We empty palletized sacks of bulk material by hand; it is slow, heavy and dusty work. We need a depalletizing and bag-opening line that takes sacks from the pallet, opens them, and delivers contents and empty bags separately.

1. Volume: 20 lines a year.
2. Output: 300 sacks an hour, pallet changes included.
3. Sacks: closed woven cloth, about 390 x 620 x 130 mm, 20 to 50 kg. They lie tight together, four by two, in seven layers. Emptied bags are scrap.
4. Pallets: each load stands on three plastic pallets, one on another, each 1,560 x 1,240 x 140 mm. Pallets and sacks together weigh up to 2,000 kg. A forklift loads from one open side.
5. Contents: dry, free-flowing, non-explosive, not food. They must leave through an open flange at least 700 mm above the floor, where our conveyor is bolted on.
6. Empty bags drop into our own bin, with no more than 1% of the contents left in them.
7. Room: 5.5 m along the line, 5.1 m deep, 3.7 m high, on a flat floor without a pit. Empty mass up to 3,000 kg.
8. Supplies: 380 V three-phase, with no more than 15 kW of installed motors, and compressed air at 6 to 8 bar.
9. Dust: air drawn from the opening point must be filtered on the machine. Electrical enclosures to IP54.
10. Safety: the open loading side must be guarded to ISO 13855. We fence the rest. If power or air fails, neither the pallet load nor a sack being carried may fall.

---

**Twelve seconds a sack, in a low room**

At 300 an hour each sack has 12 s, and a pallet of 56 has 672 s, including its change. Sack centres lie up to 588 mm either side of the middle, in two rows 620 mm apart. The worst loads are a 2,000 kg pallet set down on one edge and a 50 kg sack stopped from full speed.

The contents have to fall through cutters, a separator and a discharge, and still leave 700 mm above the floor. So the opener is tall and the sacks must climb to it.

**Raise the stack or lengthen the mast**

A fixed stack needs a mast that reaches seven layers: 250 mm of lift plus six layers of 130, or 1,030 mm. A cylinder of that stroke is about 1,158 mm long, and on its seat at 2,962 mm it would reach 4.1 m. The room ends at 3.7 m.

So the deck rises instead. Every layer stops at a sensor 1,930 mm up, and the mast needs only its two ends: an 80 mm air cylinder of 250 mm stroke. The last layer's top starts at 351 + 420 + 130 = 901 mm and must rise 1,029; the stroke is 1,040. A bottom sack that is flattened by more than those 11 mm is hooked less deeply; if the hooks slip there in the tests, the rams need more stroke. This relies on the three pallets. On a single pallet the lowest layers would stay out of reach.

**Lifting two tonnes between the posts**

A scissor table would have to fold into the 217 mm under the deck beams and start from nearly flat arms, where its ram needs several times the load. Two upright plunger rams between the posts push up crossheads, and the deck hangs from these on ties.

Load and moving parts come to about 2,320 kg, or 22.8 kN. Two 45 mm rods give 3,181 mm², so the pressure is 72 bar; the pack gives 120. Its 9.6 l/min lifts at 50 mm/s. Each ram stands on a 120 x 100 x 4 sill spanning 1,400 mm: 11.4 kN x 1.4 m / 4 over 52,600 mm³ is 76 MPa.

A pallet set down on its edge tips the deck with 19.6 kN x 0.62 m. Rollers 300 mm apart in height, on both sides, take 20 kN each, against 40 kN rated. Their 40 mm bosses bend with 20 kN x 68.5 mm over 5,470 mm³, or about 250 MPa in S355. The flow divider may let one ram lead by 2%, or 21 mm; the side pads allow 26.

**Gripping cloth that will be slit anyway**

Suction leaks through woven cloth, and side clamps find no gap between sacks. Holes cost little here, so four hooks pierce the top.

They are 12 mm hardened stainless rod, bent to arcs of 128 mm about their shafts. Each follows its point through one hole, and the sack's weight acts through the shaft, so it hardly tends to open them. A quarter of 50 kg, 114 mm out from the arm, gives 14 N m and 82 MPa. One 63 mm cylinder swings both shafts through 77 degrees.

At 8 bar that cylinder can push its bracket with 2,490 N and pull it with 2,330 N, 52 mm below the head plate. Over the 2,160 mm³ of the bare 12 mm bracket, those 251 N m would be a swing of 116 MPa, too much for a fillet weld that must last for millions of sacks, and a crack could drop one. Two 6 mm ribs, 100 mm long at the head plate, bring 20,000 mm³ and 13 MPa.

The 620 mm sack is longer than the 550 mm belt is wide, so the head turns it by 90 degrees. A 50 kg sack has about 2.2 kg m² of inertia. The 60 N m reducer finishes the turn while the bridge travels.

**The gantry**

A bridge driven at one end would rack on its 1.9 m gauge. One 750 W servo in the middle of a 25 mm shaft drives a toothed belt at each side, and both halves twist alike. It gives 20.5 N m / 31.8 mm = 644 N for about 200 kg, or 3.2 m/s². From the far row to the belt is 1.58 m, or 1.9 s at 1 m/s. The carriage has 716 N from a similar servo. Two 70 x 70 x 4 beams carry it and sag less than 1 mm.

The torque shaft also stops the bridge for the curtain, so its outer bearings stand close to the pulleys, with an overhang of 61 mm. With belt tension held to 950 N a run, that gives an estimated fatigue safety of about 2.2 to 2.6. An overhang of 121 mm would leave only 1.1 to 1.3.

An emergency stop in 0.12 s loads the mast most. Some 95 kg at 8.3 m/s² is 790 N, acting about 400 mm below the lower ball bushes, which lie 226 mm under the upper ones. Each lower bush takes 1.1 kN. If bridge and carriage both stop from 1 m/s, it takes about 1.55 kN, which is all of its 1.56 kN rating.

**Climbing to the opener**

A level belt takes the sack from a drop of about 230 mm, with two stringers under its bed. The inclined belt rises 1.2 m at 29.5 degrees. At 20 degrees it would be 1.18 m longer in plan and the line 6.1 m long. The slope needs a friction of 0.57; the rough-top belt has 0.8. At about 0.36 m/s, sacks dropped every 6 s follow each other 2.2 m apart.

**Slit, tumble, carry away**

Two shafts at 710 rpm each carry three 300 mm discs of hardened tool steel. The discs stand 94 mm out of stainless slides, and the sack's weight presses it onto them.

On a flat vibrating screen a bag can lie on its own contents. A slotted drum at 24 rpm, under half the speed at which bags would cling to it, keeps turning them over, and twelve skewed paddles move them to the front hood. Contents fall into a trough. At one sack every 6 s the contents reach 18.8 m³ an hour; the 230 mm screw sweeps 32 at 70 rpm, so it runs under 60% full.

Twelve cartridges give 13 m² of filter for an estimated 16 to 20 m³/min. Air pulses clean them four at a time.

**Made twenty times a year**

That volume doesn't pay for castings or press tools. Frames are sawn S235 tube and the housings laser-cut, partly folded sheet, MAG-welded and painted. Thin walls carry weld nuts. Welding pulls the frame, so the rail beds go on as 15 mm bar, or 10 mm on the bridge, and each pair is milled and drilled afterwards in one set-up. The head plate is also drilled and reamed after welding.

Profile rails, gearmotors, rams, bearings, belts and cartridges are bought.

**Cables, assembly and service**

Servo drives and motor starters stand in a separate control cabinet, which is not part of this design. Energy chains of 100 and 75 mm bend radius serve bridge and carriage. The head turns only 90 degrees each way, so its hoses hang in a loose bight and need no rotary joint.

The frame comes first, then lift, bridge, carriage and head. The opener's housing follows, then screw, drum, cutters, conveyors, filter, hood and electrics. Cartridges come out through a side hatch. Discs are changed with their shaft drawn out to the rear. The hood doors stay locked until the drum has stopped.

**Check against the brief**

- Output: met by the gantry on calculation. A pick from the far row takes about 6 s, which leaves some 5 minutes for each pallet change. The opener must then take a sack every 6 s while the gantry picks, which is to be tested.
- Sacks and pallet load: 2,000 kg met on calculation with the pallet set down level. Setting it down on one edge, which presses the rollers onto the posts' 5 mm walls, is to be tested, once those walls and the welds of the rollers' bosses have been worked out. 50 kg isn't shown yet: when both axes stop at once, the lower bushes take 1.55 of 1.56 kN, on estimated masses. A full stack may average only 34 kg a sack. Piercing the cloth is to be tested.
- Outlet: met, 828 mm against 700.
- Residue of 1%: to be tested.
- Empty bags: not shown yet. They leave the hood 1,161 mm above the floor, but the screw's front bearing stands below and could catch them. It needs a sloping cover, which isn't in the model yet.
- Room: met, about 4.94 x 4.59 x 3.35 m in 5.5 x 5.1 x 3.7, without a pit and without the control cabinet.
- Mass: met on an estimate of 2,450 kg against 3,000; to be weighed.
- Supplies: met, 13.1 kW of motors against 15, air at 6 to 8 bar.
- Dust: filter fitted. The cutter box is open on top, so capture is to be tested, as is IP54.
- Guarding: the curtain stands 588 mm from the deck. Less 128 mm for its resolution, at 2 m/s, that allows 0.23 s. The servos stop in 0.12 s; the whole chain is to be measured. The curtain doesn't see someone who already stands between it and the deck, so a safety laser scanner on the base beam sweeps that strip, 203 mm above the floor, and keeps the line stopped while anyone stands there. The strip's far corner is 1.9 m away, within its range of 3 m. It doesn't see someone on the deck itself, so the reset button is outside, on the right wing, in view of the deck. The scanner's field is to be tested.
- Power or air failure: met by design for the pallet load, which a shut valve and hose-burst valves hold. For the sack it is to be tested: pilot check valves on the cylinders hold both mast and hooks, and the sack's weight acts through the hooks' shafts. Both control valves vent their lines at rest, as a closed centre could keep the checks open.

The weak spots are these:

- The deck has no stops, so the driver must place the pallet within 25 mm in depth and 40 mm sideways, or the lift won't start. The buyer must say whether drivers can do that; if not, stops must be added.
- The bridge's buffers have no reserve at 1 m/s, nor have the mast's lower bushes in an emergency stop with both axes at that speed. Larger ones, or a lower speed, must be settled before release.
- Sacks must climb a 32 mm step between the belts. This is to be tried with full sacks; if they stall, the inclined belt's tail must come down.
- The drum runs on unhardened tyres, which will wear. Their life has to be worked out, or a harder steel chosen.

design.py (build123d, millimetres) builds the pieces and their assembly, and ends with product, the parts list, where each made piece names the folder of its shop programs. Its other words: bodies: what moves as one, the first standing still; joins: how the copies of a body hold; joints: a tree, each at 0 in the pose drawn; loops: pins that close a linkage; couples: gears, screws, belts and cables; cables: drawn only; order: each copy with the way it comes from, and how far; show: about six seconds of the product at work; stands: false if it is held, hung or bolted down; mounted: what a wall, door or bench holds; yearly: how many are made in a year; spec: the ratings, loads, sizes and flows of such a product; turn: leaves its place by turning; drives: what moves each axis; tools: tool points with their payload. Part 1 of 6:

FILE: design.py
"""Gantry depalletizer with pallet lift, two belts and a disc-and-drum bag opener."""

from contextlib import contextmanager
from math import asin, atan2, cos, degrees, hypot, radians, sin, tan

from build123d import *


SIDES = (-1, 1)
UP, DOWN, LEFT, RIGHT, FRONT, BACK = (0, 0, 1), (0, 0, -1), (-1, 0, 0), (1, 0, 0), (0, -1, 0), (0, 1, 0)
CLEAR = {4: 4.5, 5: 5.5, 6: 6.6, 8: 9, 10: 11, 12: 13.5, 14: 15.5, 16: 17.5}  # ISO 273 clearance holes
WELD_NUT = {4: (15, 4), 5: (18, 5), 6: (19, 6), 8: (22, 8), 10: (25, 10)}  # base, height
PITCH = {4: 0.7, 5: 0.8, 6: 1, 8: 1.25, 10: 1.5, 12: 1.75, 16: 2}


def grid(a, b):
    """The corners of a centred rectangle."""
    return [(i * a / 2, j * b / 2) for i in SIDES for j in SIDES]


def polar(r, angle):
    return r * cos(radians(angle)), r * sin(radians(angle))


def circle_of(d, count, start=0):
    return [polar(d / 2, start + 360 * k / count) for k in range(count)]


def row(count, step):
    return [(k - (count - 1) / 2) * step for k in range(count)]


def about(middle, width):
    return middle - width / 2, middle + width / 2


def mirrored(half):
    """A symmetric outline from its right half, given from the bottom up."""
    return [*half, *[(-x, y) for x, y in half[::-1]]]


# Shafts, keys and bearings
SHAFT = 25
KEY_W, KEY_H, KEY_L, LONG_KEY_L, KEY_SEAT, KEYWAY = 8, 7, 32, 80, 4, 3.3  # DIN 6885 A
BEARING_SIDE, BEARING_FLANGE, BEARING_BOLTS = 95, 14, grid(70, 70)  # UCF205
OVAL_BOLTS, OVAL_HOLE = [(-49.5, 0), (49.5, 0)], 16  # UCFL205, bolts M14
INSERT_D, INSERT_SPAN, INSERT_GRUB = 33.7, (1.7, 35.8), 31.3
GRUB_L, PAINT = 6, 0.06
GASKET, COVER_GAP = (8, 7), WELD_NUT[5][1]  # squeezed by 29%
SENSOR, SENSOR_SCREWS = (50, 27, 16), [(-18, 0), (18, 0)]

# Frame
POST, POST_X, POST_Y = (120, 120, 5), 995, 760
POST_IN, POST_OUT = about(POST_X, POST[0])
POST_NEAR, POST_FAR = about(POST_Y, POST[1])
FOOT, ANCHORS = (270, 340, 12), grid(210, 290)  # M16 anchors
BASE_BEAM, FORK_WINDOW, FORK_X, FORK_Z = (60, 110, 4), (150, 78, 9), 480, -6
BASE_TOP = FOOT[2] + BASE_BEAM[1]
SILL = (120, 100, 4)
TOP_BEAM, TOP_X, TOP_Z, FRONT_Y = (130, 130, 4), 985, 2742, -1620
UNDER_TOP = TOP_Z - TOP_BEAM[1]
FRONT_BEAM_Y = FRONT_Y - TOP_BEAM[0] / 2
POST_CAP, BEAM_CAP, GUSSET = 8, 3, (180, 8)
POST_HEAD, TRAY_Z, TRAY = (70, 110, 4), 2696, (122, 49, 2)
TRAY_INLET_Y = -650
STIFFENER = (60, 30, 3)
MID_RAIL, MID_X, MID_Z = (90, 90, 4), 1030, 1590
MID_TOP = MID_Z + MID_RAIL[1] / 2
HANGER, HANGER_X, ARM, ARM_X = (90, 50, 4), 435, (50, 90, 4), 965

# Lift
LIFT_STROKE, RAM_PISTON, RAM_PORT = 1040, 20, 32  # the stroke brings the last layer to the hooks
RAM_X, RAM_BORE, RAM_ROD, RAM_GLAND, RAM_TOP = 940, 63, 45, (1200, 1256), 1381
RAM_FOOT, RAM_BOLTS, RAM_SEAT = (80, 150, 16), grid(44, 116), (130, 170, 10)
CROSSHEAD, TIE_Y, TIE_L = (80, 160, 8), 150, 1236
TIE_LUG, TIE_LUG_Z, TIE_LUG_BOLTS = (100, 80, 10), 390, grid(56, 28)
DECK_BEAM, DECK_BEAM_YS, CHEEK_T = (80, 130, 4), row(4, 406), 16
WEAR_PAD, WEAR_PAD_BOLTS, WEAR_PAD_PLAY, GUIDE_PLAY = (40, 60, 44), [(0, -15), (0, 15)], 1.5, 0.2  # the play lets one ram lead the other by 26
DECK_X, DECK_Y, DECK_Z, DECK_T = POST_IN - WEAR_PAD_PLAY - WEAR_PAD[2] - CHEEK_T, 650, 351, 4  # the cheeks are set in, and pass the rams' glands by 10
DECK_ROLLER_D, DECK_ROLLER_SPAN, DECK_ROLLER_STUD, ROLLER_BOSS = 62, (14, 43), (24, 34), (40, 40)
DECK_ROLLERS = [(s * (POST_NEAR - DECK_ROLLER_D / 2 - GUIDE_PLAY), z) for s in SIDES for z in (180, 480)]
WEAR_PADS = [(s * 730, z) for s in SIDES for z in (259, 412)]
PALLET, PALLETS, SACK, LAYERS = (1560, 1240, 140), 3, (390, 618, 130), 7

# Bridge
BRIDGE_Y, BRIDGE_TRAVEL = -310, (-1285, 335)
Y_RAIL_X, Y_RAIL_MID, Y_RAIL_L, Y_RAIL_HOLES = 955, sum(BRIDGE_TRAVEL) / 2, 2296, row(38, 60)
RAIL_BED, CROSS_BED = (40, 8, 12, 15), (25, 5, 8, 10)  # width, and height of seat, shoulder and stock
RAIL_25 = dict(w=23, h=22, waist=16.6, hole=7, head=11, sink=9, top=36, gap=5.5, block=(84, 48), screws=grid(35, 35), thread=6)
RAIL_15 = dict(w=15, h=15, waist=11, hole=4.5, head=7.5, sink=5.3, top=24, gap=4.3, block=(62, 34), screws=grid(26, 26), thread=4)
SHOE_Z, SHOE_T, Y_BLOCK_Y = TOP_Z + RAIL_BED[1] + RAIL_25["top"], 8, 255
BRIDGE_BEAM, BRIDGE_BEAM_Y, BRIDGE_X, BRIDGE_NOSE = (70, 70, 4), 190, 989, 1117
BRIDGE_Z = SHOE_Z + SHOE_T + BRIDGE_BEAM[1] / 2
BRIDGE_TOP = BRIDGE_Z + BRIDGE_BEAM[1] / 2
BRIDGE_INSIDE = BRIDGE_BEAM_Y - BRIDGE_BEAM[0] / 2
PULLEY_TEETH, PULLEY_D, PULLEY_W, PULLEY_GRUB, BELT_W, BELT_T = 20, 61.8, 31, 23, 25, 2  # AT10
BELT_LEAD = 10 * PULLEY_TEETH
CLAMP, CLAMP_SCREWS = (240, 54, 12), [(x, s * 19) for x in row(3, 100) for s in SIDES]  # twelve teeth on each end of the belt
Y_BELT_X, Y_SHAFT_Y, Y_SHAFT_Z, RISER, Y_CLAMP_Y = 899, 880, 2852, 25, -20
BELT_SLOT, BELT_SLOT_Z = (40, 14), Y_SHAFT_Z - (PULLEY_D + BELT_T) / 2 - BRIDGE_Z
IDLER_PAD, IDLER_PAD_L, IDLER_SLEEVE, IDLER_CHEEK_T = (120, 45, 4), 172, 56, 10
BUFFER, BUFFER_Z, BUFFER_GAP, STRIKER, REAR_STOP_L = (40, 60), 2766, 4, (44, 20, 40), 50
STRIKER_Y = BRIDGE_TRAVEL[0] - BUFFER_GAP - BUFFER[1] - IDLER_PAD[0] / 2 - FRONT_BEAM_Y
STAND_XS, STAND_FOOT_XS, STAND_FOOT_Y, STAND_FOOT, STAND_T = (205, 812), (210, 790), (POST_Y + Y_SHAFT_Y) / 2, (68, 230, 25), 10
WORM_PAD, WORM_BOLTS, WORM_FOOT_T = (164, 230, 25), grid(56, 92), 10
Y_HOME = (768, 600)
LINKS, LINK_WAY, LINK_TONGUE, LINK_SCREWS = (66, 52, 28), (38, 21), 40, [(90, -12), (90, 12)]  # the end of an energy chain
Y_CHAIN_R, Y_CHAIN_X, Y_CHAIN_FIXED, Y_CHAIN_BEND, CHAIN_BRACKET_T = 100, 1021, -250, 340, 6

# Carriage and mast
CARRIAGE_X, CARRIAGE_TRAVEL = -44, (-590, 590)
X_RAIL_MID, X_RAIL_L, X_RAIL_HOLES, X_BLOCK_XS = -12, 1390, row(23, 60), (-56, 32)
X_LIMIT_XS, X_LIMIT, X_LIMIT_SCREWS, X_HOME = (-735, 760), (28, 18, 38), [(-9, 0), (9, 0)], -640
X_BELT_Y, X_SHAFT_Z, X_DRIVE_X, X_IDLER_X = BRIDGE_INSIDE - IDLER_SLEEVE / 2, 2835, 1060, -836
IDLER_BOSS = (21, 4)
CROSS_TRAY, CROSS_TRAY_SPAN, CROSS_TRAY_Z = (194, 60, 2), about(0, 1560), 2800
X_CHAIN_R, X_CHAIN_FIXED, X_CHAIN_MOVING, X_CHAIN_BEND = 75, 20, -40, -380
LOOP_FAR = BRIDGE_BEAM_Y + BRIDGE_BEAM[0] / 2 + CROSS_TRAY[0] - CROSS_TRAY[2] - LINKS[2] / 2
LOOP_NEAR = LOOP_FAR - 2 * X_CHAIN_R
X_DRIVE_PLATE_T, X_DRIVE_SCREWS, X_TAKE_UP = 8, circle_of(100, 4, 45), 10
BOX, BOX_SCREWS, BRIDGE_BOX_X = (92, 60, 48), [(-38, 0), (38, 0)], 971
CARRIAGE_Z, CARRIAGE_T = BRIDGE_TOP + CROSS_BED[1] + RAIL_15["top"], 10
CARRIAGE_TOP = CARRIAGE_Z + CARRIAGE_T
CARRIAGE_BOX, VALVES, VALVE_SCREWS = (120, 115), [(-135, 118), (-102, 118)], [(0, -22), (0, 22)]
CABLE_WINDOW, CABLE_WINDOW_Y = (120, 146), 21
STOOL, STOOL_Z, STOOL_LEG_XS, STOOL_LEG_T = (304, 110, 12), 2950, (-147, -80, 80, 147), 10
STOOL_TOP = STOOL_Z + STOOL[2]
PICK_RANGE, MAST_H, MAST_CAP, MAST_SCREWS, ROD_END_Z = (-180, 70), 378, 94, grid(72, 72), 2626  # ISO 15552, bore 80
GUIDE_D, GUIDES, GUIDE_TOP, BUSH_D, BUSH_SCREWS = 25, [(-115, 0), (115, 0)], 3147, 40, circle_of(51, 4, 45)
BUSH_PLATE, BUSH_PLATE_Z, BUSH_HANGER, BUSH_HANGERS = (56, 124, 12), 2640, (20, 40), [(0, -42), (0, 42)]
BUFFER_BAR_X = CARRIAGE_TRAVEL[1] + GUIDES[1][0] + BUSH_HANGER[0] / 2 + BUFFER_GAP + BUFFER[1]
CAGE_Z, CAGE_T, CAGE_ROOF_Z, ROOF_T, PILLAR_D, PILLARS = 2281, 12, 2532, 16, 22, grid(172, 90)
CAGE_FLOOR_TOP = CAGE_Z + CAGE_T
TURN_SPIGOT, TURN_SCREWS = 80, circle_of(112, 4, 45)

# Hook head
HEAD, HEAD_Z = (254, 410, 10), 2257
TOOL_SCREWS, TOOL_PIN, TOOL_PILOT = circle_of(50, 4, 45), (0, 25), 31.5  # ISO 9409-1-50-4-M6
TOOL_PIN_SEAT = 5.98  # H7; the dowel, 6 m6, is tight in the head plate and locates in the flange's 6 H7
HOOK_SHAFT, HOOK_SHAFT_SPAN, HOOK_Y, HOOK_Z = 20, (-156, 168), 150, 2205
ROCKER_TUBE, ROCKER_L, HOOK_ARM_T, HOOK_ARM_HUB, HOOK_ARM_HEAD = (34, 3), 180, 25, 50, (26, 32)
HOOK_D, HOOK_SHANK, HOOK_PIN, HOOK_PIN_HOLE, HOOK_TIP, HOOK_BEVEL, HOOK_LAND = 12, 54, 10, 5.2, 22, 16, 0.6
HOOK_R, HOOK_ARC, HOOK_SHUT = 128, 70, 52  # the arc lies about the shaft, so that it follows its point through one hole
LUG_X, LUG_T, LUG_BORE, COLLAR = 117, 10, 24, (50, 28)
HOOK_STROKE, LINK_T, LINK_W, LINK_EYE, LINK_BOW, PIN_SHOULDER = 50, 10, 18, 20, 14, 12.25
CRANK_LEAD, CRANK_RISE = 31, 26.5  # the crank's pin with the hooks shut; its lever is longer where they pierce
CROSSBAR, CROSSBAR_Y, CROSSBAR_NOSE, CROSSBAR_RISE = (25, 25, 82), -76, 10, 31  # its pins stand about level with the cranks', so that the links push along the rod
HOOK_BRACKET_T = 12  # welded on both faces, with legs of 6 that clear the heads of the flange's screws
HOOK_BRACKET_X, HOOK_RIB_T, HOOK_CHECK = 45, 6, (38, 48, 22)  # half the bracket's width, the ribs on its edges, and the check valves' block
HOOK_CYLINDER_L, HOOK_CYLINDER_SCREWS = HOOK_STROKE + 49, grid(56.5, 56.5)  # ISO 21287, bore 63
HOOK_ROD_END = HOOK_BRACKET_T / 2 - CROSSBAR_Y + CROSSBAR_NOSE - CROSSBAR[1]  # from the cylinder's face to the crossbar, with the hooks shut
FEELER_Y, HEAD_SENSOR, SENSOR_BRACKET_T = -105, (55, 2196), 5
HOSE_POST, HOSE_POST_Y, HOSE_POST_FOOT, STRAP_SLOTS, STRAP_Z = (64, 180, 4), 229, 74, grid(50, 30), 152

# Conveyors, from the head roller toward the tail
BELT_Y = -1270
LEVEL_HEAD, LEVEL_L = (-620, 1758), 1532
INCLINE_TAIL, INCLINE_L, INCLINE = (-758, 1790), 2442, 29.5
INCLINE_HEAD = (INCLINE_TAIL[0] - INCLINE_L * cos(radians(INCLINE)), INCLINE_TAIL[1] + INCLINE_L * sin(radians(INCLINE)))
SIDE_H, SIDE_FLANGE, SIDE_T, SIDE_Y, SIDE_START, BED_T = 116, 28, 4, 333, 88, 2
DRUM_TUBE, DRUM_FACE, DRUM_DISC_T, BAND_W, BAND_T = (114, 5), 610, 8, 550, 4
CROWN_D, CROWN_L, CROWN_DROP, LAGGING_T = 113, 300, 1, 4
END_PLATE_T, END_PLATE_L, END_SCREWS = 10, 225, [(x, s * 32) for x in (112, 175) for s in SIDES]
BEARING_Y = SIDE_Y + END_PLATE_T
CROSS_TIE, STRINGER, STRINGER_Y = (40, 40, 3), (40, 20, 2), 110
JACK_LUG, JACK_X, JACK_L, TAKE_UP = (16, 30, 12), 232, 60, (-5, 35)
GEAR_Y, GEAR_W, GEAR_SCREWS, GEAR_OFFSET, GEAR_FLANGE, GEAR_GLAND = 483, 106, circle_of(95, 4, 45), 63, 95, (212, 93)  # worm reducer, size 63
QUILL_L, END_CAP, TORQUE_ARM_T, TORQUE_POST = 112, (54, 6), 6, 28
TORQUE_PINS = {"Belt": (85, -38), "Screw": (190, -85)}
LEVEL_FOOT, STRUT_SEAT = (60, 40, 15), (32, 100, 10)
STRUT, STRUT_Y, STRUT_FOOT, STRUT_SCREWS = (65, 30, 3), 320, (100, 690, 8), [(0, -288), (0, 288)]

# Opener, about its own centre line
OPENER_X = -3353
WALL, END_WALL = 3, 4
HALF, LEG, LEG_END, LEG_PLUG = 400, (45, 45, 3), 132, 16
LEG_X = HALF + LEG[0] / 2
NOSE_Y, FACE_Y, SPLIT_Y, REAR_Y = -3154, -2750, -1590, -950
LEG_YS = [FACE_Y + LEG[1] / 2 + k * (REAR_Y + END_WALL - FACE_Y) / 2 for k in range(3)]
SIDE_RAIL, EAVES_Z, WAIST_Z, REAR_RAIL_Z = (45, 80, 4), 2168, 1478, 1348
CROSS_ZS, BRACE, BRACE_X, BRACE_ANGLE = (684, 897.5), (40, 40, 3), 363, 33.5
SUPPORT_X, SUPPORT_END = 673, 706
SCREW_Z, TROUGH_R, TROUGH_ANGLE, TROUGH_TOP = 1048, 128, 32, 1500
TROUGH_APEX = SCREW_Z - TROUGH_R / sin(radians(TROUGH_ANGLE))
TROUGH_KNEE = TROUGH_APEX + HALF / tan(radians(TROUGH_ANGLE))
SPOUT_X, SPOUT_Y, SPOUT_L, SPOUT_Z = 140, -2515, 280, 828
SPOUT_FLANGE, SPOUT_BOLTS = (296, 360, 8), [(x, s * 162) for x in row(4, 80) for s in SIDES]
FLIGHT_D, FLIGHT_PITCH, FLIGHT_T, FLIGHTS, SCREW_PIPE = 230, 200, 4, 8, (60.3, 5)
SCREW_PLATE, SCREW_PLATE_RISE, SCREW_PLATE_BOLTS = (280, 340, 10), 45, grid(240, 200)
PLUMMER_Y, PLUMMER_H, PLUMMER_FOOT, PLUMMER_BOLTS = -2820, 57.2, (206, 60, 21), [(-79.5, 0), (79.5, 0)]  # UCP210
SHELF, SHELF_RIB_X, SHELF_RIB_T, JOURNAL = (210, 130, 25), 48, 10, 50
DRUM_Z, DRUM_R, DRUM_SPAN, TYRE_R, TYRE_T = 1850, 320, (-2760, -1600), 360, 20
DRUM_SLOT, DRUM_SLOTS_ROUND, DRUM_SLOT_ZS = (30, 110), 24, [220 + 140 * k for k in range(6)]
PADDLE, PADDLE_SKEW, PADDLE_ZS = (280, 70, 4), 20, [160 + 260 * k for k in range(4)]
ROLLER_D, ROLLER_SPAN, THRUST_H, HOLD_DOWN_PLAY = 60, (16, 77), 36.8, 0.5
DRUM_ROLLERS, HOLD_DOWNS = [[(s * x, DRUM_Z + z) for s in SIDES] for x, z in (polar(TYRE_R + ROLLER_D / 2, -50), polar(TYRE_R + ROLLER_D / 2 + HOLD_DOWN_PLAY, 65))]
DRUM_THRUSTS, ROLLER_PAD, YOKE_TOP = circle_of(680, 3, 30), (50, 16), 2262
DRUM_HOLE, BAY_Y, BAY_FLOOR, SEAL_RING_T, FELT, FELT_SQUEEZE = 2 * TYRE_R + 6, -1764, 1452, 6, (16, 12), 1
BAY_WINDOW, BAY_WINDOW_AT, BAY_SCREWS = (100, 380), (-1668, 2400), grid(70, 416)
RIM_R, RIM_T, RIM_SCREWS, OILER = 383, 6, [polar(373, a) for a in (0, 50, 130, 180, 240, 300)], (-80, 342)
CHAIN_Y, CHAIN_PITCH, CHAIN_ROLLER, RING_TEETH, SPROCKET_TEETH, TOOTH_T = -2675, 19.05, 11.9, 114, 21, 10  # 12A-1
INLET, INLET_Z, CHUTE_ANGLE = (440, 420), 1640, 42
HOOD_BOTTOM, HOOD_KNEE_Z, LID_T, LID_SCREWS = (310, 1161), 1440, 4, [(s * LEG_X, y) for s in SIDES for y in (-3050, -2900)]
DOOR, DOOR_X, DOOR_Z, DOOR_LAP, DOOR_GAP = (270, 560, 4), 155, 1758, 15, 0.5
HINGE_D, HINGE_X, HINGE_ZS, LATCH_X, LATCH_SCREWS = 12, 295.8, (-200, 200), 53, [(0, -22), (0, 22)]
LOCK, LOCK_X, LOCK_Z, LOCK_SCREWS, ACTUATOR_PAD, ACTUATOR_SCREWS = (40, 192, 42), 80, 1985, [(0, 120), (0, 160)], (50, 20, 25), [(-16, 0), (16, 0)]
TRESTLE, TRESTLE_YS, TRESTLE_X, TRESTLE_Z, TRESTLE_ANGLE = (50, 50, 3), (-3125, -2815), 119, 2421, 41.5
MOTOR_BASE, MOTOR_BASE_Y, SHIM = (240, 370, 12), -2970, (36, 140, 3)
DRUM_MOTOR_Z, DRUM_MOTOR_BOLTS = 2581, [(s * 100, y) for s in SIDES for y in (-2960, -2860)]
GUARD_R, GUARD_Z, GUARD_ANGLE, GUARD_BAND = 105, 2618, 32.6, 28
GUARD_APEX = GUARD_Z + GUARD_R / sin(radians(GUARD_ANGLE))
GUARD_SCREWS = [(s * ((GUARD_APEX - z) * tan(radians(GUARD_ANGLE)) - 19), z) for s in SIDES for z in (2400, 2520)]
FILTER_X, FILTER_Y, FILTER_TOP, FILTER_FLOOR, TUBE_SHEET_Y, COVER_FRAME_T = 435, -2620, 2845, 2236, -2276, 5
COVER_WINDOW, COVER_Z = (794, 532), (FILTER_TOP + FILTER_FLOOR) / 2
COVER_SCREWS = [(x, z) for z in (2254, 2827) for x in row(4, 170)] + [(s * 417, z) for s in SIDES for z in (2311, 2486, 2661)]
PULSE_ZS, PULSE_Y, CARTRIDGE_XS, CARTRIDGE_SCREWS = (2417, 2567, 2717), -2370, row(4, 196), [(-82, 0), (82, 0)]
HATCH, HATCH_Y, HATCH_SCREWS = (490, 470), -2022, [(y, s * 255) for s in SIDES for y in row(3, 225)] + [(-265, 0), (265, 0)]
TANK_X, TANK_Y, TANK_D, TANK_SPAN, PIPE_D = 565, PULSE_Y + 85, 208, (2270, 2867), 27
TANK_SCREWS = [(s * 125, z) for s in SIDES for z in (2348, 2782)]
PULSE_VALVE_X, BLOW_PIPE_SPAN, PIPE_STAY, PIPE_LUG = 385, (-354, 365), (70, 360, 8), 40
FAN_Y, FAN_NECK, FAN_NECK_T, FAN_Z, FAN_TOP, FAN_LID_T, GRILLE = -2450, 298, 5, 2882, 3080, 6, (262, 244, 6)
VOLUTE, VOLUTE_RADII = [(222, 363), (-313, 363), (-313, -263), (222, -263), (222, 150)], (330, 280, 230)
FAN_PLATE, FAN_PLATE_SCREWS = (400, 6), circle_of(376, 8, 22.5)
IMPELLER_D, IMPELLER_EYE, IMPELLER_Z, BLADE, BLADES = 340, 213, 3040, (62, 45, 3), 8
FAN_ORIFICE = 120  # holds the flow to 16 to 20 m3/min, for 13 m2 of filter
MOTOR_SHAFT, MOTOR_SHAFT_L, MOTOR_SPIGOT, MOTOR_BOLTS = 24, 50, 130, circle_of(165, 4, 45)  # IEC 90, flange FF165
BOX_X, BOX_TOP = 406, 2915
CUTTER_X, CUTTER_Z, CUTTER_SPAN, DISC_YS = 170, 2480, (-1642, -850), [BELT_Y + y for y in row(3, 160)]
DISC_D, DISC_T, DISC_BEVEL, DISC_SCREWS = 300, 3, 15, circle_of(72, 4, 45)
HUB_D, HUB_L, HUB_FLANGE, HUB_GRUB = 50, 40, (90, 10), 28
CUTTER_PLATE, CUTTER_PLATE_BOLTS, CUTTER_PAD = (720, 370, 10), [(x, s * 168) for x in (-335, 0, 335) for s in SIDES], (460, 120, 10)
V_BELT_Y, V_LARGE, V_SMALL, CUTTER_MOTOR_Z, CUTTER_MOTOR_Y = -875, 180, 90, 2100, -840  # SPA
BRACKET_X, BRACKET_H, BRACKET_T, BRACKET_BOLTS, BELT_GUARD_T, BELT_GUARD_SCREWS = 292, 230, 5, grid(660, 150), 2, grid(624, 160)
SLIDE_X, SLIDE_KNEE_Z, SLIDE_ANGLE, SLIDE_SLOT, SLIDE_SCREWS = 118, 2500, 52.5, (14, 186), [(y, 2895) for y in row(3, 250)]
SLIDE_BRIM = SLIDE_KNEE_Z + (BOX_X - SLIDE_X) * tan(radians(SLIDE_ANGLE))
SLIDE_RIB_YS, LEDGE, LEDGE_TOP, JAM_SENSOR_Z = row(4, 160), (40, 40, 4), 2640, 2870

# Electrics
CABINET, CABINET_Y, CABINET_SPAN, CABINET_T, CABINET_LIP = (64, 400), -500, (48, 1945), 2, 30
CABINET_Z, CABINET_H = sum(CABINET_SPAN) / 2, CABINET_SPAN[1] - CABINET_SPAN[0] + 2 * END_WALL
CABINET_SCREWS = [(s * 187, CABINET_Z + z) for s in SIDES for z in row(5, 465)]
GLAND_YS, GLAND_HOLE, MODULE_ZS, IO_DEPTH, RELAY_DEPTH = row(11, 30), 20.4, (1750, 1420, 1200), 82, 128  # glands M20 x 1.5
TERMINAL_YS = row(len(GLAND_YS), 26)
TERMINAL_SCREWS, MODULE_SCREWS, WELL, WELL_SPAN = [(-151, 0), (151, 0)], [(-104, 0), (104, 0)], (250, 90), (1100, 1520)
CABINET_EARTH, OPENER_EARTH, CLEAT, DUCT = (-60, 1600), (-30, 1730), (20, 44, 2), (42, 84, 2)
SOCKET_Z, SOCKET_SCREWS = 400, grid(32, 130)  # size 24 B
STOP_SCREWS, STOP_X, STOP_Z, CURTAIN_H, CURTAIN_SCREWS, CURTAIN_Z = [(0, -42), (0, 42)], 25, 1400, 2100, [(0, -1070), (0, 1070)], 1300
WING, WING_X, WING_L, WING_SPAN, WING_SHEET_T = (40, 40, 4), 965, 460, about(CURTAIN_Z, 2200), 1.5  # sets the curtain 590 from the deck, ISO 13855
CURTAIN_Y = POST_FAR + WING_L + WING[1]
SCANNER_X, SCANNER_D, SCANNER_SCREWS = -860, 100, [(-65, 0), (65, 0)]  # on the rear base beam, bolted on once the deck is in
LAYER_SENSOR_Y, LAYER_SENSOR_Z, STALK, STALK_X = 310, 1930, (60, 8), 1013
LIMIT_Y, LIMIT_STALK_L = -230, 103
PALLET_EYE_Z, PALLET_EYES = 560, 50  # the lift rises only if the pallet's edge lies between these two eyes, and its side within 40 of its place
BELT_SENSOR_Z, AIR_UNIT_Y = 1900, -420
OPENER_BOX, OPENER_BOX_SCREWS, OPENER_STOP, PULSE_LEAD = (150, 1750), grid(218, 200), (-250, 1600), (-2520, 2300)
CASE, CASE_WALL, CASE_SCREWS, ENTRY_Z = (200, 240, 84), 4, grid(184, 224), 58
STRIP, STRIP_Y, STRIP_SCREWS = (140, 44, 54), -62, [(-78, 0), (78, 0)]
BOARD, BOARD_Y, BOARD_Z, BOARD_SCREWS, BOARD_INLET_X = (130, 90, 1.6), 45, 12, grid(118, 78), 42

PIECES = {}


def title(function):
    return function.__name__[5:].replace("_", " ").capitalize()


def made(finish, material="mild steel S235", **more):
    """Lists a piece that the shop makes."""
    def enter(function):
        PIECES[title(function)] = {"folder": function.__name__[5:], "material": material, "finish": finish, **more}
        return function
    return enter


def bought(name, material, finish, grams, **more):
    """Lists a piece that is bought."""
    def enter(function):
        PIECES[title(function)] = {"bought": name, "material": material, "finish": finish, "grams": grams, **more}
        return function
    return enter


def point(centre, along, axis):
    a, b = centre
    return {"X": (along, a, b), "Y": (a, along, b), "Z": (a, b, along)}[axis]


def threads(d, span, centres=((0, 0),), axis="Z", male=False, pitch=None):
    return [{"male": male, "d": d, "pitch": pitch or PITCH[d], "from": point(c, span[0], axis), "to": point(c, span[1], axis)} for c in centres]


GREY, DECK_GREY, DARK_GREY, BELT_GREY = "#b0b5d0 paint", "#9096ab paint", "#7b7985 paint", "#97999b paint"
ORANGE, BLUE, DARK_BLUE, YELLOW, GREEN, PALE_GREEN = "#e03c20 paint", "#2470e0 paint", "#27478a paint", "#dcc812 paint", "#1d6b42 paint", "#b4c7b4 paint"
ZINC, BRIGHT, BLACK = "zinc steel", "bright steel", "black plastic"

# Features. Across X the two sizes are (y, z), across Y (x, z), across Z (x, y).
ACROSS = {"X": Plane.YZ, "Y": Plane.XZ, "Z": Plane.XY}
CUT = Mode.SUBTRACT


def prism(sketch, span, axis="Z", mode=Mode.ADD):
    """Extrudes a sketch from one place on an axis to another."""
    start = Pos(point((0, 0), min(span), axis)) * ACROSS[axis].location
    extrude(start * sketch, amount=max(span) - min(span), dir=point((0, 0), 1, axis), mode=mode)


def boss(d, span, centres=((0, 0),), axis="Z", mode=Mode.ADD):
    with BuildSketch() as rounds:
        with Locations(*centres):
            Circle(d / 2)
    prism(rounds.sketch, span, axis, mode)


def holes(d, span, centres=((0, 0),), axis="Z"):
    boss(d, span, centres, axis, CUT)


def pad(w, h, span, centres=((0, 0),), r=0, axis="Z", mode=Mode.ADD):
    with BuildSketch() as squares:
        with Locations(*centres):
            RectangleRounded(w, h, r) if r else Rectangle(w, h)
    prism(squares.sketch, span, axis, mode)


def windows(w, h, span, centres=((0, 0),), r=0, axis="Z"):
    pad(w, h, span, centres, r, axis, CUT)


def slots(length, width, span, centres, angle=0, axis="Z", mode=CUT):
    with BuildSketch() as longs:
        with Locations(*centres):
            SlotOverall(length, width, rotation=angle)
    prism(longs.sketch, span, axis, mode)


def hexagon(flats, span, mode=Mode.ADD):
    with BuildSketch() as six:
        RegularPolygon(flats / 2, 6, major_radius=False)
    prism(six.sketch, span, mode=mode)


def outline(corners):
    """A sketch through corners (x, y) or (x, y, radius)."""
    turning = sum(a[0] * b[1] - a[1] * b[0] for a, b in zip(corners, [*corners[1:], corners[0]]))
    with BuildSketch() as shape:
        Polygon(*[c[:2] for c in corners[::1 if turning > 0 else -1]], align=None)
        for x, y, r in (c for c in corners if len(c) == 3):
            fillet(shape.vertices().sort_by_distance((x, y, 0))[0], r)
    return shape.sketch


def folded(line, t, radii=None):
    """The section of a folded sheet: the metal lies left of the line; radii are inside, one thickness if left out."""
    skin = [Vector(*p) for p in line]
    lefts = [Vector(0, 0, 1).cross(b - a).normalized() for a, b in zip(skin, skin[1:])]
    near, far = [line[0]], [tuple(skin[0] + lefts[0] * t)[:2]]
    for p, a, b, r in zip(skin[1:], lefts, lefts[1:], radii or [t] * len(line)):
        q, turns_left = p + (a + b) * (t / (1 + a.dot(b))), a.cross(b).Z > 0
        near.append((p.X, p.Y, r + t * turns_left))
        far.append((q.X, q.Y, r + t * (not turns_left)))
    return outline([*near, line[-1], tuple(skin[-1] + lefts[-1] * t)[:2], *far[::-1]])


def box_tube(section, span, axis="Z"):
    w, h, wall = section
    with BuildSketch() as ring:
        RectangleRounded(w, h, 2 * wall)
        RectangleRounded(w - 2 * wall, h - 2 * wall, wall, mode=CUT)
    prism(ring.sketch, span, axis)


def mitred_tube(section, length, start, end):
    """A tube along Z from 0, whose cuts rise along X by these angles."""
    box_tube(section, (-2 * section[0], length + 2 * section[0]))
    for z, angle, keep in ((0, start, Keep.TOP), (length, end, Keep.BOTTOM)):
        split(bisect_by=Plane((0, 0, z), z_dir=(-sin(radians(angle)), 0, cos(radians(angle)))), keep=keep)


def turned(profile):
    """Revolves corners (radius, z) about Z."""
    revolve(Plane.XZ * outline(profile), Axis.Z)


def bar_profile(d, span, lead=1):
    (a, b), r = span, d / 2
    return [(0, a), (r - lead, a), (r, a + lead), (r, b - lead), (r - lead, b), (0, b)]


def key_seats(zs, length=KEY_L):
    slots(length, KEY_W, (SHAFT / 2 - KEY_SEAT, SHAFT), [(0, z) for z in zs], 90, "X")


def fitted_key(z, d, width=KEY_W):
    slots(KEY_L, width, (0, d / 2 + KEY_H - KEY_SEAT), [(0, z)], 90, "X", Mode.ADD)


def keyed_bore(d, span, width=KEY_W):
    holes(d, span)
    windows(d / 2 + KEYWAY, width, span, [(d / 4 + KEYWAY / 2, 0)])


def finned(d, span, centre=(0, 0), axis="Z"):
    with BuildSketch() as ribs:
        with Locations(centre):
            Circle(d / 2 - 9)
            with PolarLocations(d / 2 - 6, 20):
                Rectangle(12, 5)
    prism(ribs.sketch, span, axis)


def loop(r1, r2, centres):
    """The area inside a belt round a wheel at the origin and another further along X."""
    angle = 90 - degrees(asin((r1 - r2) / centres))
    (x1, y1), (x2, y2) = polar(r1, angle), polar(r2, angle)
    with BuildSketch() as area:
        with BuildLine():
            ThreePointArc((x1, y1), (-r1, 0), (x1, -y1))
            Line((x1, -y1), (centres + x2, -y2))
            ThreePointArc((centres + x2, -y2), (centres + r2, 0), (centres + x2, y2))
            Line((centres + x2, y2), (x1, y1))
        make_face()
    return area.sketch


def band(r1, r2, centres, t, span, axis="Z"):
    prism(loop(r1 + t, r2 + t, centres) - loop(r1, r2, centres), span, axis)


# ---------------------------------------------------------------- Standard parts
HEX = {5: (8, 3.5, 4.7), 6: (10, 4, 5.2), 8: (13, 5.3, 6.8), 10: (16, 6.4, 8.4), 12: (18, 7.5, 10.8), 14: (21, 8.8, 12.8), 16: (24, 10, 14.8)}  # flats, head, nut
CAP = {4: (7, 3), 5: (8.5, 4), 6: (10, 5), 8: (13, 6), 10: (16, 8), 16: (24, 14)}  # head, socket
BUTTON = {5: (9.5, 2.75, 3), 6: (10.5, 3.3, 4)}  # head, height, socket


def make_hex_bolt(d, length):
    with BuildPart() as bolt:
        hexagon(HEX[d][0], (0, HEX[d][1]))
        boss(d, (-length, 0))
    return bolt.part


def make_cap_screw(d, length):
    with BuildPart() as screw:
        boss(CAP[d][0], (0, d))
        boss(d, (-length, 0))
        hexagon(CAP[d][1], (0.45 * d, d), CUT)
    return screw.part


def make_button_screw(d, length):
    head, high, socket = BUTTON[d]
    with BuildPart() as screw:
        turned([(0, -length), (d / 2, -length), (d / 2, 0), (head / 2, 0), (head / 2, high, 0.8 * high), (0, high)])
        hexagon(socket, (1, high), CUT)
    return screw.part


def make_set_screw(d, length):
    with BuildPart() as screw:
        turned(bar_profile(d, (-length, 0), 0.6))
        hexagon(d / 2, (-d / 2, 0), CUT)
    return screw.part


def make_nut(d):
    with BuildPart() as nut:
        hexagon(HEX[d][0], (0, HEX[d][2]))
        holes(d, (0, HEX[d][2]))
    return nut.part


def make_lock_nut(d):
    flats, _, high = HEX[d]
    with BuildPart() as nut:
        hexagon(flats, (0, high))
        turned([(0, high), (0.47 * flats, high), (0.4 * flats, high + 0.3 * d), (0, high + 0.3 * d)])
        holes(d, (0, 2 * d))
    return nut.part


def make_weld_nut(d):
    base, high = WELD_NUT[d]
    with BuildPart() as nut:
        boss(base, (0, 1.5))
        boss(d + 5, (0, high))
        holes(d, (0, high))
    return nut.part


def gasket(w, h):
    """A frame of foam strip round an opening, at its free thickness. The cover seats on its weld nuts and squeezes it to their height."""
    with BuildPart() as frame:
        pad(w + 2 * GASKET[0], h + 2 * GASKET[0], (0, GASKET[1]))
        windows(w, h, (0, GASKET[1]))
    return frame.part


def parallel_key(length):
    with BuildPart() as key:
        slots(length, KEY_W, (SHAFT / 2 - KEY_SEAT, SHAFT / 2 - KEY_SEAT + KEY_H), [(0, 0)], 90, "X", Mode.ADD)
    return key.part


@bought("parallel key DIN 6885 A 8 x 7 x 32", "steel C45", BRIGHT, 13)
def make_key():
    return parallel_key(KEY_L)


@bought("parallel key DIN 6885 A 8 x 7 x 80", "steel C45", BRIGHT, 34)
def make_long_key():
    return parallel_key(LONG_KEY_L)


UCF, UCFL = "square flange bearing F205 with dust flinger, shaft 25, 14 kN", "two-bolt flange bearing FL205 with dust flinger, shaft 25, 14 kN"
INSERT_THREAD = threads(6, (INSERT_D / 2, SHAFT / 2), [(0, INSERT_GRUB)], "Y")


def bearing_hub(nipple):
    turned([(0, BEARING_FLANGE), (33.5, BEARING_FLANGE), (31, 27), (0, 27)])
    boss(6, (0, 40), [(0, 21)], nipple)  # grease nipple
    holes(INSERT_D + 0.1, (0, 27))
    holes(44.1, (11.95, 20.05))  # ball track
    holes(52, (24.5, 27))


def bearing_insert():
    with BuildPart() as ring:
        boss(INSERT_D, INSERT_SPAN)
        boss(44, (12, 20))  # balls and cage
        boss(50, (25, 26))  # flinger
        holes(SHAFT, INSERT_SPAN)
        holes(6, (0, INSERT_D), [(0, INSERT_GRUB)], "Y")
    return ring.part


@bought(UCF, "cast iron", GREEN, 745)
def make_flange_bearing_housing():
    with BuildPart() as housing:
        pad(BEARING_SIDE, BEARING_SIDE, (0, BEARING_FLANGE), r=12.5)
        bearing_hub("X")
        holes(12, (0, BEARING_FLANGE), BEARING_BOLTS)
    return housing.part


@bought(UCF, "bearing steel 100Cr6", BRIGHT, 86, threads=INSERT_THREAD)
def make_flange_bearing_inner_ring():
    return bearing_insert()


@bought(UCFL, "cast iron", GREY, 560)
def make_oval_bearing_housing():
    with BuildPart() as housing:
        prism(outline([(-95, 0, 14), (0, -37, 34), (95, 0, 14), (0, 37, 34)]), (0, BEARING_FLANGE))
        bearing_hub("Y")
        holes(OVAL_HOLE, (0, BEARING_FLANGE), OVAL_BOLTS)
    return housing.part


@bought(UCFL, "bearing steel 100Cr6", BRIGHT, 86, threads=INSERT_THREAD)
def make_oval_bearing_inner_ring():
    return bearing_insert()


def stud_roller(d, span, flats, stud):  # the ring turns on its sleeve, which is set for play; drawn as one piece
    with BuildPart() as roller:
        turned(bar_profile(d, span, 2))
        hexagon(flats, (0, span[0]))
        boss(stud[0], (-stud[1], 0))
    return roller.part


@bought("track roller 60 x 61 on sealed needle bearings and an eccentric sleeve, clamped by its screw M16 x 1.5", "bearing steel 100Cr6", "blackened steel", 1250,
        threads=threads(16, (0, -15.5), male=True, pitch=1.5))
def make_track_roller():
    return stud_roller(ROLLER_D, ROLLER_SPAN, 27, (16, 15.5))


@bought("track roller 62 x 29 on sealed roller bearings and an eccentric sleeve, stud M24 x 1.5, 40 kN", "bearing steel 100Cr6", "blackened steel", 860,
        threads=threads(DECK_ROLLER_STUD[0], (0, -DECK_ROLLER_STUD[1]), male=True, pitch=1.5))
def make_deck_roller():
    return stud_roller(DECK_ROLLER_D, DECK_ROLLER_SPAN, 36, DECK_ROLLER_STUD)


@bought("ball transfer unit 22 with stud M10 x 28 and lock nut", "bearing steel 100Cr6", "blackened steel", 90, threads=threads(10, (0, -16), male=True))
def make_thrust_ball():  # screws in or out by 4 to set the play; ball, body and nut are drawn as one piece
    with BuildPart() as unit:
        hexagon(HEX[10][0], (0, 8))
        boss(22, (12, THRUST_H - 4))
        with Locations((0, 0, THRUST_H - 8)):
            Sphere(8)
        boss(10, (-16, 12))
    return unit.part


@bought("photoelectric sensor 24 V with taught range, PNP, M8 plug", "ABS", BLACK, 40)
def make_sensor():
    with BuildPart() as sensor:
        pad(*SENSOR[:2], (0, SENSOR[2]), r=3)
        holes(12, (SENSOR[2] - 1, SENSOR[2]))  # lens
        holes(CLEAR[4], (0, SENSOR[2]), SENSOR_SCREWS)
    return sensor.part


# ---------------------------------------------------------------- Frame
@made(GREY)
def make_foot_plate():
    with BuildPart() as plate:
        pad(*FOOT[:2], (0, FOOT[2]), r=10)
        holes(18, (0, FOOT[2]), [*ANCHORS, (0, 0)])  # the middle one vents the post
    return plate.part


@made(GREY)
def make_front_post():
    with BuildPart() as post:
        box_tube(POST, (FOOT[2], UNDER_TOP - POST_CAP))
    return post.part


@made(GREY)
def make_rear_post():
    with BuildPart() as post:
        box_tube(POST, (FOOT[2], UNDER_TOP - POST_CAP))
        holes(5, (0, POST[1]), [(STOP_X, STOP_Z + z) for _, z in STOP_SCREWS], "Y")
    return post.part


@made(GREY)
def make_post_cap():
    with BuildPart() as cap:
        pad(*POST[:2], (0, POST_CAP), r=2 * POST[2])
    return cap.part


@made(GREY)
def make_post_head():
    with BuildPart() as head:
        box_tube(POST_HEAD, (0, TRAY_Z - UNDER_TOP))
    return head.part


@made(GREY)
def make_left_stiffener():
    with BuildPart() as tube:
        box_tube(STIFFENER, (0, TOP_Z + 6 - BASE_TOP))
    return tube.part


@made(GREY)
def make_right_stiffener():
    with BuildPart() as tube:
        box_tube(STIFFENER, (0, TRAY_Z - BASE_TOP))
    return tube.part


@made(GREY)
def make_base_beam():
    with BuildPart() as beam:
        box_tube(BASE_BEAM, (-POST_OUT, POST_OUT), "X")
        windows(*FORK_WINDOW[:2], about(0, BASE_BEAM[0]), [(s * FORK_X, FORK_Z) for s in SIDES], FORK_WINDOW[2], "Y")  # round corners
        holes(5, (0, BASE_BEAM[1]), [(SCANNER_X + x, y) for x, y in SCANNER_SCREWS])
    return beam.part


@made(GREY)
def make_sill():
    with BuildPart() as sill:
        box_tube(SILL, (-POST_NEAR, POST_NEAR), "Y")
    return sill.part


@made(GREY)
def make_ram_seat():
    with BuildPart() as seat:
        pad(*RAM_SEAT[:2], (0, RAM_SEAT[2]), [(25, 0)], r=8)
        holes(8, (0, RAM_SEAT[2]), RAM_BOLTS)
    return seat.part


@made(GREY)
def make_top_cross_beam():
    with BuildPart() as beam:
        box_tube(TOP_BEAM, (BEAM_CAP - TOP_X, TOP_X - BEAM_CAP), "X")
    return beam.part


@made(GREY)
def make_beam_cap():
    with BuildPart() as cap:
        pad(*TOP_BEAM[:2], (0, BEAM_CAP), r=2 * TOP_BEAM[2])
        holes(7, (0, BEAM_CAP), [(0, 45)])  # vent
    return cap.part


@made(GREY)
def make_top_side_beam():
    with BuildPart() as beam:
        box_tube(TOP_BEAM, (FRONT_Y, POST_Y - TOP_BEAM[0] / 2), "Y")
    return beam.part


@made(DARK_GREY)
def make_gusset():
    leg, t = GUSSET
    with BuildPart() as gusset:
        prism(outline([(0, 0), (0, -leg), (6, -leg), (leg, -6), (leg, 0)]), about(0, t))
    return gusset.part


@made(GREY)
def make_front_middle_rail():
    with BuildPart() as rail:
        box_tube(MID_RAIL, (-MID_X, MID_X), "X")
    return rail.part


@made(GREY)
def make_rear_middle_rail():
    with BuildPart() as rail:
        box_tube(MID_RAIL, (-POST_IN, POST_IN), "X")
    return rail.part


@made(GREY)
def make_side_tie():
    with BuildPart() as tie:
        box_tube(ARM, (-POST_NEAR, POST_NEAR), "Y")
        holes(4, (0, ARM[1]), [(0, AIR_UNIT_Y + y) for _, y in STOP_SCREWS])
    return tie.part


def stalk(length, seats=(0,)):
    with BuildPart() as flat:
        prism(outline([(-STALK[0] / 2, -length), (STALK[0] / 2, -length), (STALK[0] / 2, 15, 6), (-STALK[0] / 2, 15, 6)]), (-STALK[1], 0))
        holes(4, (-STALK[1], 0), [(x, -seat) for seat in seats for x, _ in SENSOR_SCREWS])
    return flat.part


@made(GREY)
def make_sensor_stalk():  # holds a sensor at the height where the lift stops each layer
    return stalk(LAYER_SENSOR_Z - MID_TOP)


@made(GREY)
def make_limit_stalk():  # for the two ends of the lift's stroke and the bridge's home
    return stalk(LIMIT_STALK_L)


@made(GREY)
def make_pallet_stalk():
    return stalk(POST_NEAR - (PALLET[1] - PALLET_EYES) / 2, (0, PALLET_EYES))


@made(GREY)
def make_wing_arm():
    with BuildPart() as arm:
        box_tube(WING, (0, WING_L), "Y")
    return arm.part


@made(GREY)
def make_wing_post():
    with BuildPart() as post:
        box_tube(WING, WING_SPAN)
        holes(5, (0, WING[1]), [(x, CURTAIN_Z + z) for x, z in CURTAIN_SCREWS], "Y")
        holes(5, (0, WING[0]), [(0, STOP_Z + z) for _, z in STOP_SCREWS], "X")  # reset button, on the right
    return post.part


@made(GREY)
def make_wing_sheet():
    with BuildPart() as sheet:
        pad(WING_L + WING[1] / 2, WING_SPAN[1] - WING_SPAN[0] - WING[1], (0, WING_SHEET_T), r=3)
    return sheet.part


@made(GREY)
def make_overhang_arm():
    with BuildPart() as arm:
        box_tube(ARM, (FRONT_Y, -POST_FAR), "Y")
    return arm.part


@made(GREY)
def make_hanger():
    with BuildPart() as hanger:
        box_tube(HANGER, (0, UNDER_TOP - MID_TOP))
        holes(4, (0, HANGER[1]), [(x, BELT_SENSOR_Z - MID_TOP) for x, _ in SENSOR_SCREWS], "Y")
    return hanger.part


@made(GREY)
def make_bearer():
    with BuildPart() as bearer:
        box_tube(HANGER, (FRONT_Y, MID_RAIL[0] / 2 - POST_Y), "Y")
        feet = [(0, BELT_Y + s * (STRUT_Y + 5)) for s in SIDES]
        holes(CLEAR[10], (0, HANGER[1]), feet)
        holes(20, (-HANGER[1], 0), feet)  # way in for the screw
    return bearer.part


@made(GREY)
def make_chain_tray():
    w, h, t = TRAY
    x = TOP_X + 3
    with BuildPart() as tray:
        prism(folded([(x, h), (x, 0), (x + w, 0), (x + w, h)], t), (-POST_FAR, POST_FAR), "Y")
        windows(96, 100, (0, t), [(x + w / 2, TRAY_INLET_Y)], 6)
        holes(CLEAR[6], (0, t), [(Y_CHAIN_X + across, Y_CHAIN_FIXED - along) for along, across in LINK_SCREWS])
    return tray.part


def milled_bed(section, size, length, places):
    """Welded on as flat bar; the seats and shoulders of a pair are then milled and drilled in one set-up."""
    width, seat, shoulder, _ = section
    with BuildPart() as bed:
        pad(length, width, (0, shoulder))
        windows(length, width, (seat, shoulder), [(0, (size["w"] - width) / 2)])
        holes(size["thread"], (0, seat), [(x, 0) for x in places])
    return bed.part


@made(GREY)
def make_rail_bed():
    return milled_bed(RAIL_BED, RAIL_25, Y_RAIL_L, Y_RAIL_HOLES)


def buffer_tube(length):
    with BuildPart() as tube:
        box_tube(IDLER_PAD, about(0, length), "X")
        holes(8, (0, IDLER_PAD[0]), [(0, BUFFER_Z - TOP_Z - IDLER_PAD[1] / 2)], "Y")
    return tube.part


@made(GREY)
def make_idler_pad():
    return buffer_tube(IDLER_PAD_L)


@made(GREY)
def make_idler_cheek():
    foot = TOP_Z + IDLER_PAD[1] - Y_SHAFT_Z
    with BuildPart() as cheek:
        prism(outline([(-48, foot), (48, foot), (36, 18, 12), (-36, 18, 12)]), about(0, IDLER_CHEEK_T))
        slots(33, 13, about(0, IDLER_CHEEK_T), [(0, 0)])  # the idler slides to tension the belt
    return cheek.part


@made(GREY)
def make_rear_stop():
    return buffer_tube(REAR_STOP_L)

@made(GREY)
def make_stand_foot():
    with BuildPart() as foot:
        pad(*STAND_FOOT[:2], (0, STAND_FOOT[2]), r=5)
    return foot.part


@made(GREY)
def make_bearing_stand():
    foot = TOP_Z + STAND_FOOT[2] - Y_SHAFT_Z
    with BuildPart() as stand:
        prism(outline(mirrored([(48, foot), (68, -20), (68, 20)])), (0, STAND_T))
        slots(80, 36, (0, STAND_T), [(0, 22)], 90)  # the shaft drops in from above
        holes(CLEAR[14], (0, STAND_T), OVAL_BOLTS)
    return stand.part


@made(GREY)
def make_worm_pad():
    with BuildPart() as plate:
        pad(*WORM_PAD[:2], (0, WORM_PAD[2]), r=5)
        holes(8, (0, WORM_PAD[2]), [(x, Y_SHAFT_Y - STAND_FOOT_Y + y) for x, y in WORM_BOLTS])
    return plate.part


# ---------------------------------------------------------------- Lift
RAM = f"single-acting hydraulic plunger cylinder {RAM_ROD} x {LIFT_STROKE}, foot flange, hose-burst valve, 120 bar"
PISTON_Z = RAM_GLAND[0] - LIFT_STROKE - BASE_TOP


@bought(RAM, "structural steel S355", "#a3a047 paint", 14000)
def make_lift_cylinder_barrel():
    gland = [z - BASE_TOP for z in RAM_GLAND]
    with BuildPart() as barrel:
        pad(*RAM_FOOT[:2], (0, RAM_FOOT[2]), r=8)
        boss(RAM_BORE + 10, (0, gland[0]))
        boss(80, gland)
        boss(24, (0, 48), [(0, RAM_PORT)], "X")  # G3/8 port
        holes(RAM_BORE, (PISTON_Z - RAM_PISTON, gland[0]))
        holes(RAM_ROD + 0.1, gland)
        holes(CLEAR[8], (0, RAM_FOOT[2]), RAM_BOLTS)
    return barrel.part


@bought(RAM, "steel C45", "chrome", 14500, threads=threads(16, (RAM_TOP - BASE_TOP, RAM_TOP - BASE_TOP - 32)))
def make_lift_cylinder_rod():
    top = RAM_TOP - BASE_TOP
    with BuildPart() as rod:
        boss(RAM_BORE - 0.1, (PISTON_Z - RAM_PISTON, PISTON_Z))
        holes(6, (PISTON_Z - RAM_PISTON, PISTON_Z), circle_of((RAM_BORE + RAM_ROD) / 2, 4, 45))  # the piston only guides and stops the rod: oil passes through it
        boss(RAM_ROD, (PISTON_Z, top))
        holes(16, (top - 32, top))
    return rod.part


@made("#c4bcb8 paint")
def make_crosshead():
    h = CROSSHEAD[1]
    with BuildPart() as head:
        box_tube(CROSSHEAD, about(0, 2 * TIE_Y + 80), "Y")
        holes(CLEAR[16], about(0, h), [(0, s * TIE_Y) for s in SIDES])
        holes(CLEAR[16], (-h, 0))
        holes(25, (0, h))  # way in for the rod's screw
    return head.part


@bought(f"ROD M16x{TIE_L}", "bolt steel 23MnB4", ZINC, 1630)
def make_deck_tie():
    with BuildPart() as tie:
        boss(16, (-TIE_L, 0))
    return tie.part


@made(DECK_GREY)
def make_tie_lug():
    with BuildPart() as lug:
        box_tube(TIE_LUG, about(0, 90), "Y")
        holes(CLEAR[16], about(0, TIE_LUG[1]), [(RAM_X - DECK_X - CHEEK_T - TIE_LUG[0] / 2, 0)])
        holes(10, (-TIE_LUG[0], 0), TIE_LUG_BOLTS, "X")
    return lug.part


@made(DECK_GREY)
def make_deck_beam():
    with BuildPart() as beam:
        box_tube(DECK_BEAM, (-DECK_X, DECK_X), "X")
    return beam.part


@made(DECK_GREY)
def make_deck_plate():
    with BuildPart() as plate:
        pad(2 * DECK_X - 16, 2 * DECK_Y - 20, (0, DECK_T), r=5)
    return plate.part


@made(DECK_GREY)
def make_deck_cheek():
    with BuildPart() as cheek:
        prism(outline(mirrored([(560, 205), (620, 146), (750, 146), (750, 456), (696, 510), (630, 510), (480, 362), (280, 362), (210, 432)])), (0, CHEEK_T))
        holes(CLEAR[10], (0, CHEEK_T), [(y, z + dz) for y, z in WEAR_PADS for _, dz in WEAR_PAD_BOLTS])
        holes(CLEAR[10], (0, CHEEK_T), [(s * TIE_Y + y, TIE_LUG_Z + z) for s in SIDES for y, z in TIE_LUG_BOLTS])
    return cheek.part


@made(DECK_GREY, "structural steel S355")
def make_roller_boss():
    with BuildPart() as socket:
        turned(bar_profile(ROLLER_BOSS[0], (0, ROLLER_BOSS[1])))
        holes(DECK_ROLLER_STUD[0], (0, ROLLER_BOSS[1]))
    return socket.part


@made(BLACK, "acetal (POM)")
def make_wear_pad():
    with BuildPart() as block:
        pad(*WEAR_PAD[:2], (0, WEAR_PAD[2]))
        holes(10, (0, 30), WEAR_PAD_BOLTS)
    return block.part


@bought("hydraulic power pack 380 V 2.2 kW, 9.6 l/min at 120 bar, with gear flow divider (2%), phasing relief valves and lowering valve", "aluminium", DARK_GREY, 38000)
def make_power_pack():
    with BuildPart() as pack:
        pad(RAM_FOOT[0], RAM_FOOT[1], (0, RAM_FOOT[2]), r=8)
        pad(70, 80, (0, 70))
        turned(bar_profile(176, (70, 470), 12))  # tank
        pad(130, 130, (470, 540), r=6)  # valve block
        finned(176, (540, 740))
        turned(bar_profile(176, (740, 810), 10))
        pad(80, 60, (600, 690), [(0, -95)], 6)  # terminal box
        holes(CLEAR[8], (0, RAM_FOOT[2]), RAM_BOLTS)
    return pack.part


@bought("plastic pallet 1560 x 1240 x 140", "HDPE", "#28348a plastic", 28000, prop=True)
def make_pallet():
    with BuildPart() as pallet:
        pad(*PALLET[:2], (0, PALLET[2]))
        windows(438, 77, about(0, PALLET[1]), [(s * 349, PALLET[2] / 2) for s in SIDES], axis="Y")
    return pallet.part


@bought("filled woven sack, 25 kg", "fabric", "#a07d3c paint", 25000, prop=True)
def make_sack():
    with BuildPart() as sack:
        pad(*SACK[:2], (0, SACK[2]))
        fillet(sack.edges(), 42)
    return sack.part


# ---------------------------------------------------------------- Bridge
def rail_section(size, play=0):
    w, n, h = size["w"] / 2 + play, size["waist"] / 2 + play, size["h"]
    return outline(mirrored([(w, 0), (w, 0.45 * h), (n, 0.58 * h), (n, 0.68 * h), (w, 0.8 * h), (w, h + play)]))


def profile_rail(size, length, places):
    with BuildPart() as rail:
        prism(rail_section(size), about(0, length), "X")
        holes(size["hole"], (0, size["h"]), [(x, 0) for x in places])
        holes(size["head"], (size["h"] - size["sink"], size["h"]), [(x, 0) for x in places])
    return rail.part


def rail_block(size):
    (length, width), top = size["block"], size["top"]
    with BuildPart() as block:
        pad(0.7 * length, width, (size["gap"], top))
        pad(length, width - 2, (size["gap"], top - 1))  # end caps and double wipers
        prism(rail_section(size, 0.05), about(0, length), "X", CUT)
        holes(size["thread"], (top - size["thread"] - 3, top), size["screws"])
    return block.part


def block_threads(size):
    return threads(size["thread"], (size["top"], size["top"] - size["thread"] - 3), size["screws"])


Y_GUIDE, X_GUIDE = f"profile rail 25, {Y_RAIL_L} long, with two low carriages, 26.5 kN", f"profile rail 15, {X_RAIL_L} long, with two low carriages, 11.4 kN"


@bought(Y_GUIDE, "bearing steel", "ground steel", 7200)
def make_bridge_rail():
    return profile_rail(RAIL_25, Y_RAIL_L, Y_RAIL_HOLES)


@bought(Y_GUIDE, "bearing steel", "ground steel", 480, threads=block_threads(RAIL_25))
def make_bridge_block():
    return rail_block(RAIL_25)


@bought(X_GUIDE, "bearing steel", "ground steel", 2000)
def make_cross_rail():
    return profile_rail(RAIL_15, X_RAIL_L, X_RAIL_HOLES)


@bought(X_GUIDE, "bearing steel", "ground steel", 160, threads=block_threads(RAIL_15))
def make_carriage_block():
    return rail_block(RAIL_15)


@bought("cellular polyurethane buffer 40 x 60, stud M8, 55 J at 36 of stroke", "TPU", "black rubber", 60, threads=threads(8, (0, -12), male=True))
def make_buffer():
    d, length = BUFFER
    with BuildPart() as buffer:
        turned([(0, -12), (4, -12), (4, 0), (d / 2, 0), (d / 2, length, 4), (0, length)])
    return buffer.part


@made(GREY)
def make_striker():  # meets the buffers beside the guide blocks
    with BuildPart() as block:
        pad(*STRIKER[:2], (-STRIKER[2], 0))
    return block.part


@made(ORANGE, "structural steel S355")
def make_buffer_bar():
    with BuildPart() as bar:
        pad(2 * BRIDGE_INSIDE, BUSH_HANGER[1], (-BUSH_HANGER[0], 0))
        holes(8, (-BUSH_HANGER[0], 0), [p[::-1] for p in BUSH_HANGERS])
    return bar.part


@bought("inductive limit switch 28 x 18 x 38, side sensing 5 mm, 24 V, PNP, normally closed", "ABS", "#1f9a5c plastic", 35)
def make_limit_switch():
    w, d, h = X_LIMIT
    with BuildPart() as switch:
        prism(outline([(-w / 2, 0), (w / 2, 0), (w / 2, h, 9), (-w / 2, h, 9)]), about(0, d), "Y")
        holes(CLEAR[4], (0, h), X_LIMIT_SCREWS)
        holes(8, (8, h), X_LIMIT_SCREWS)
    return switch.part


@made(GREY)
def make_bridge_shoe():
    with BuildPart() as shoe:
        pad(124, 2 * STRIKER_Y, (0, SHOE_T), [(-30, 0)], 8)
        pad(60, 2 * Y_BLOCK_Y + 64, (0, SHOE_T), [(2, 0)], 8)
        holes(CLEAR[6] + 0.4, (0, SHOE_T), [(x, s * Y_BLOCK_Y + y) for s in SIDES for x, y in RAIL_25["screws"]])
    return shoe.part


def bridge_tube(end):
    w, h, _ = BRIDGE_BEAM
    box_tube(BRIDGE_BEAM, (-BRIDGE_X, end), "X")
    holes(CLEAR[6], (0, h), [(X_RAIL_MID + x, 0) for x in X_RAIL_HOLES])  # room for the tap and the screws' tips
    slots(*BELT_SLOT, about(0, w), [(s * Y_BELT_X, BELT_SLOT_Z) for s in SIDES], axis="Y")  # the bridge's belts pass here
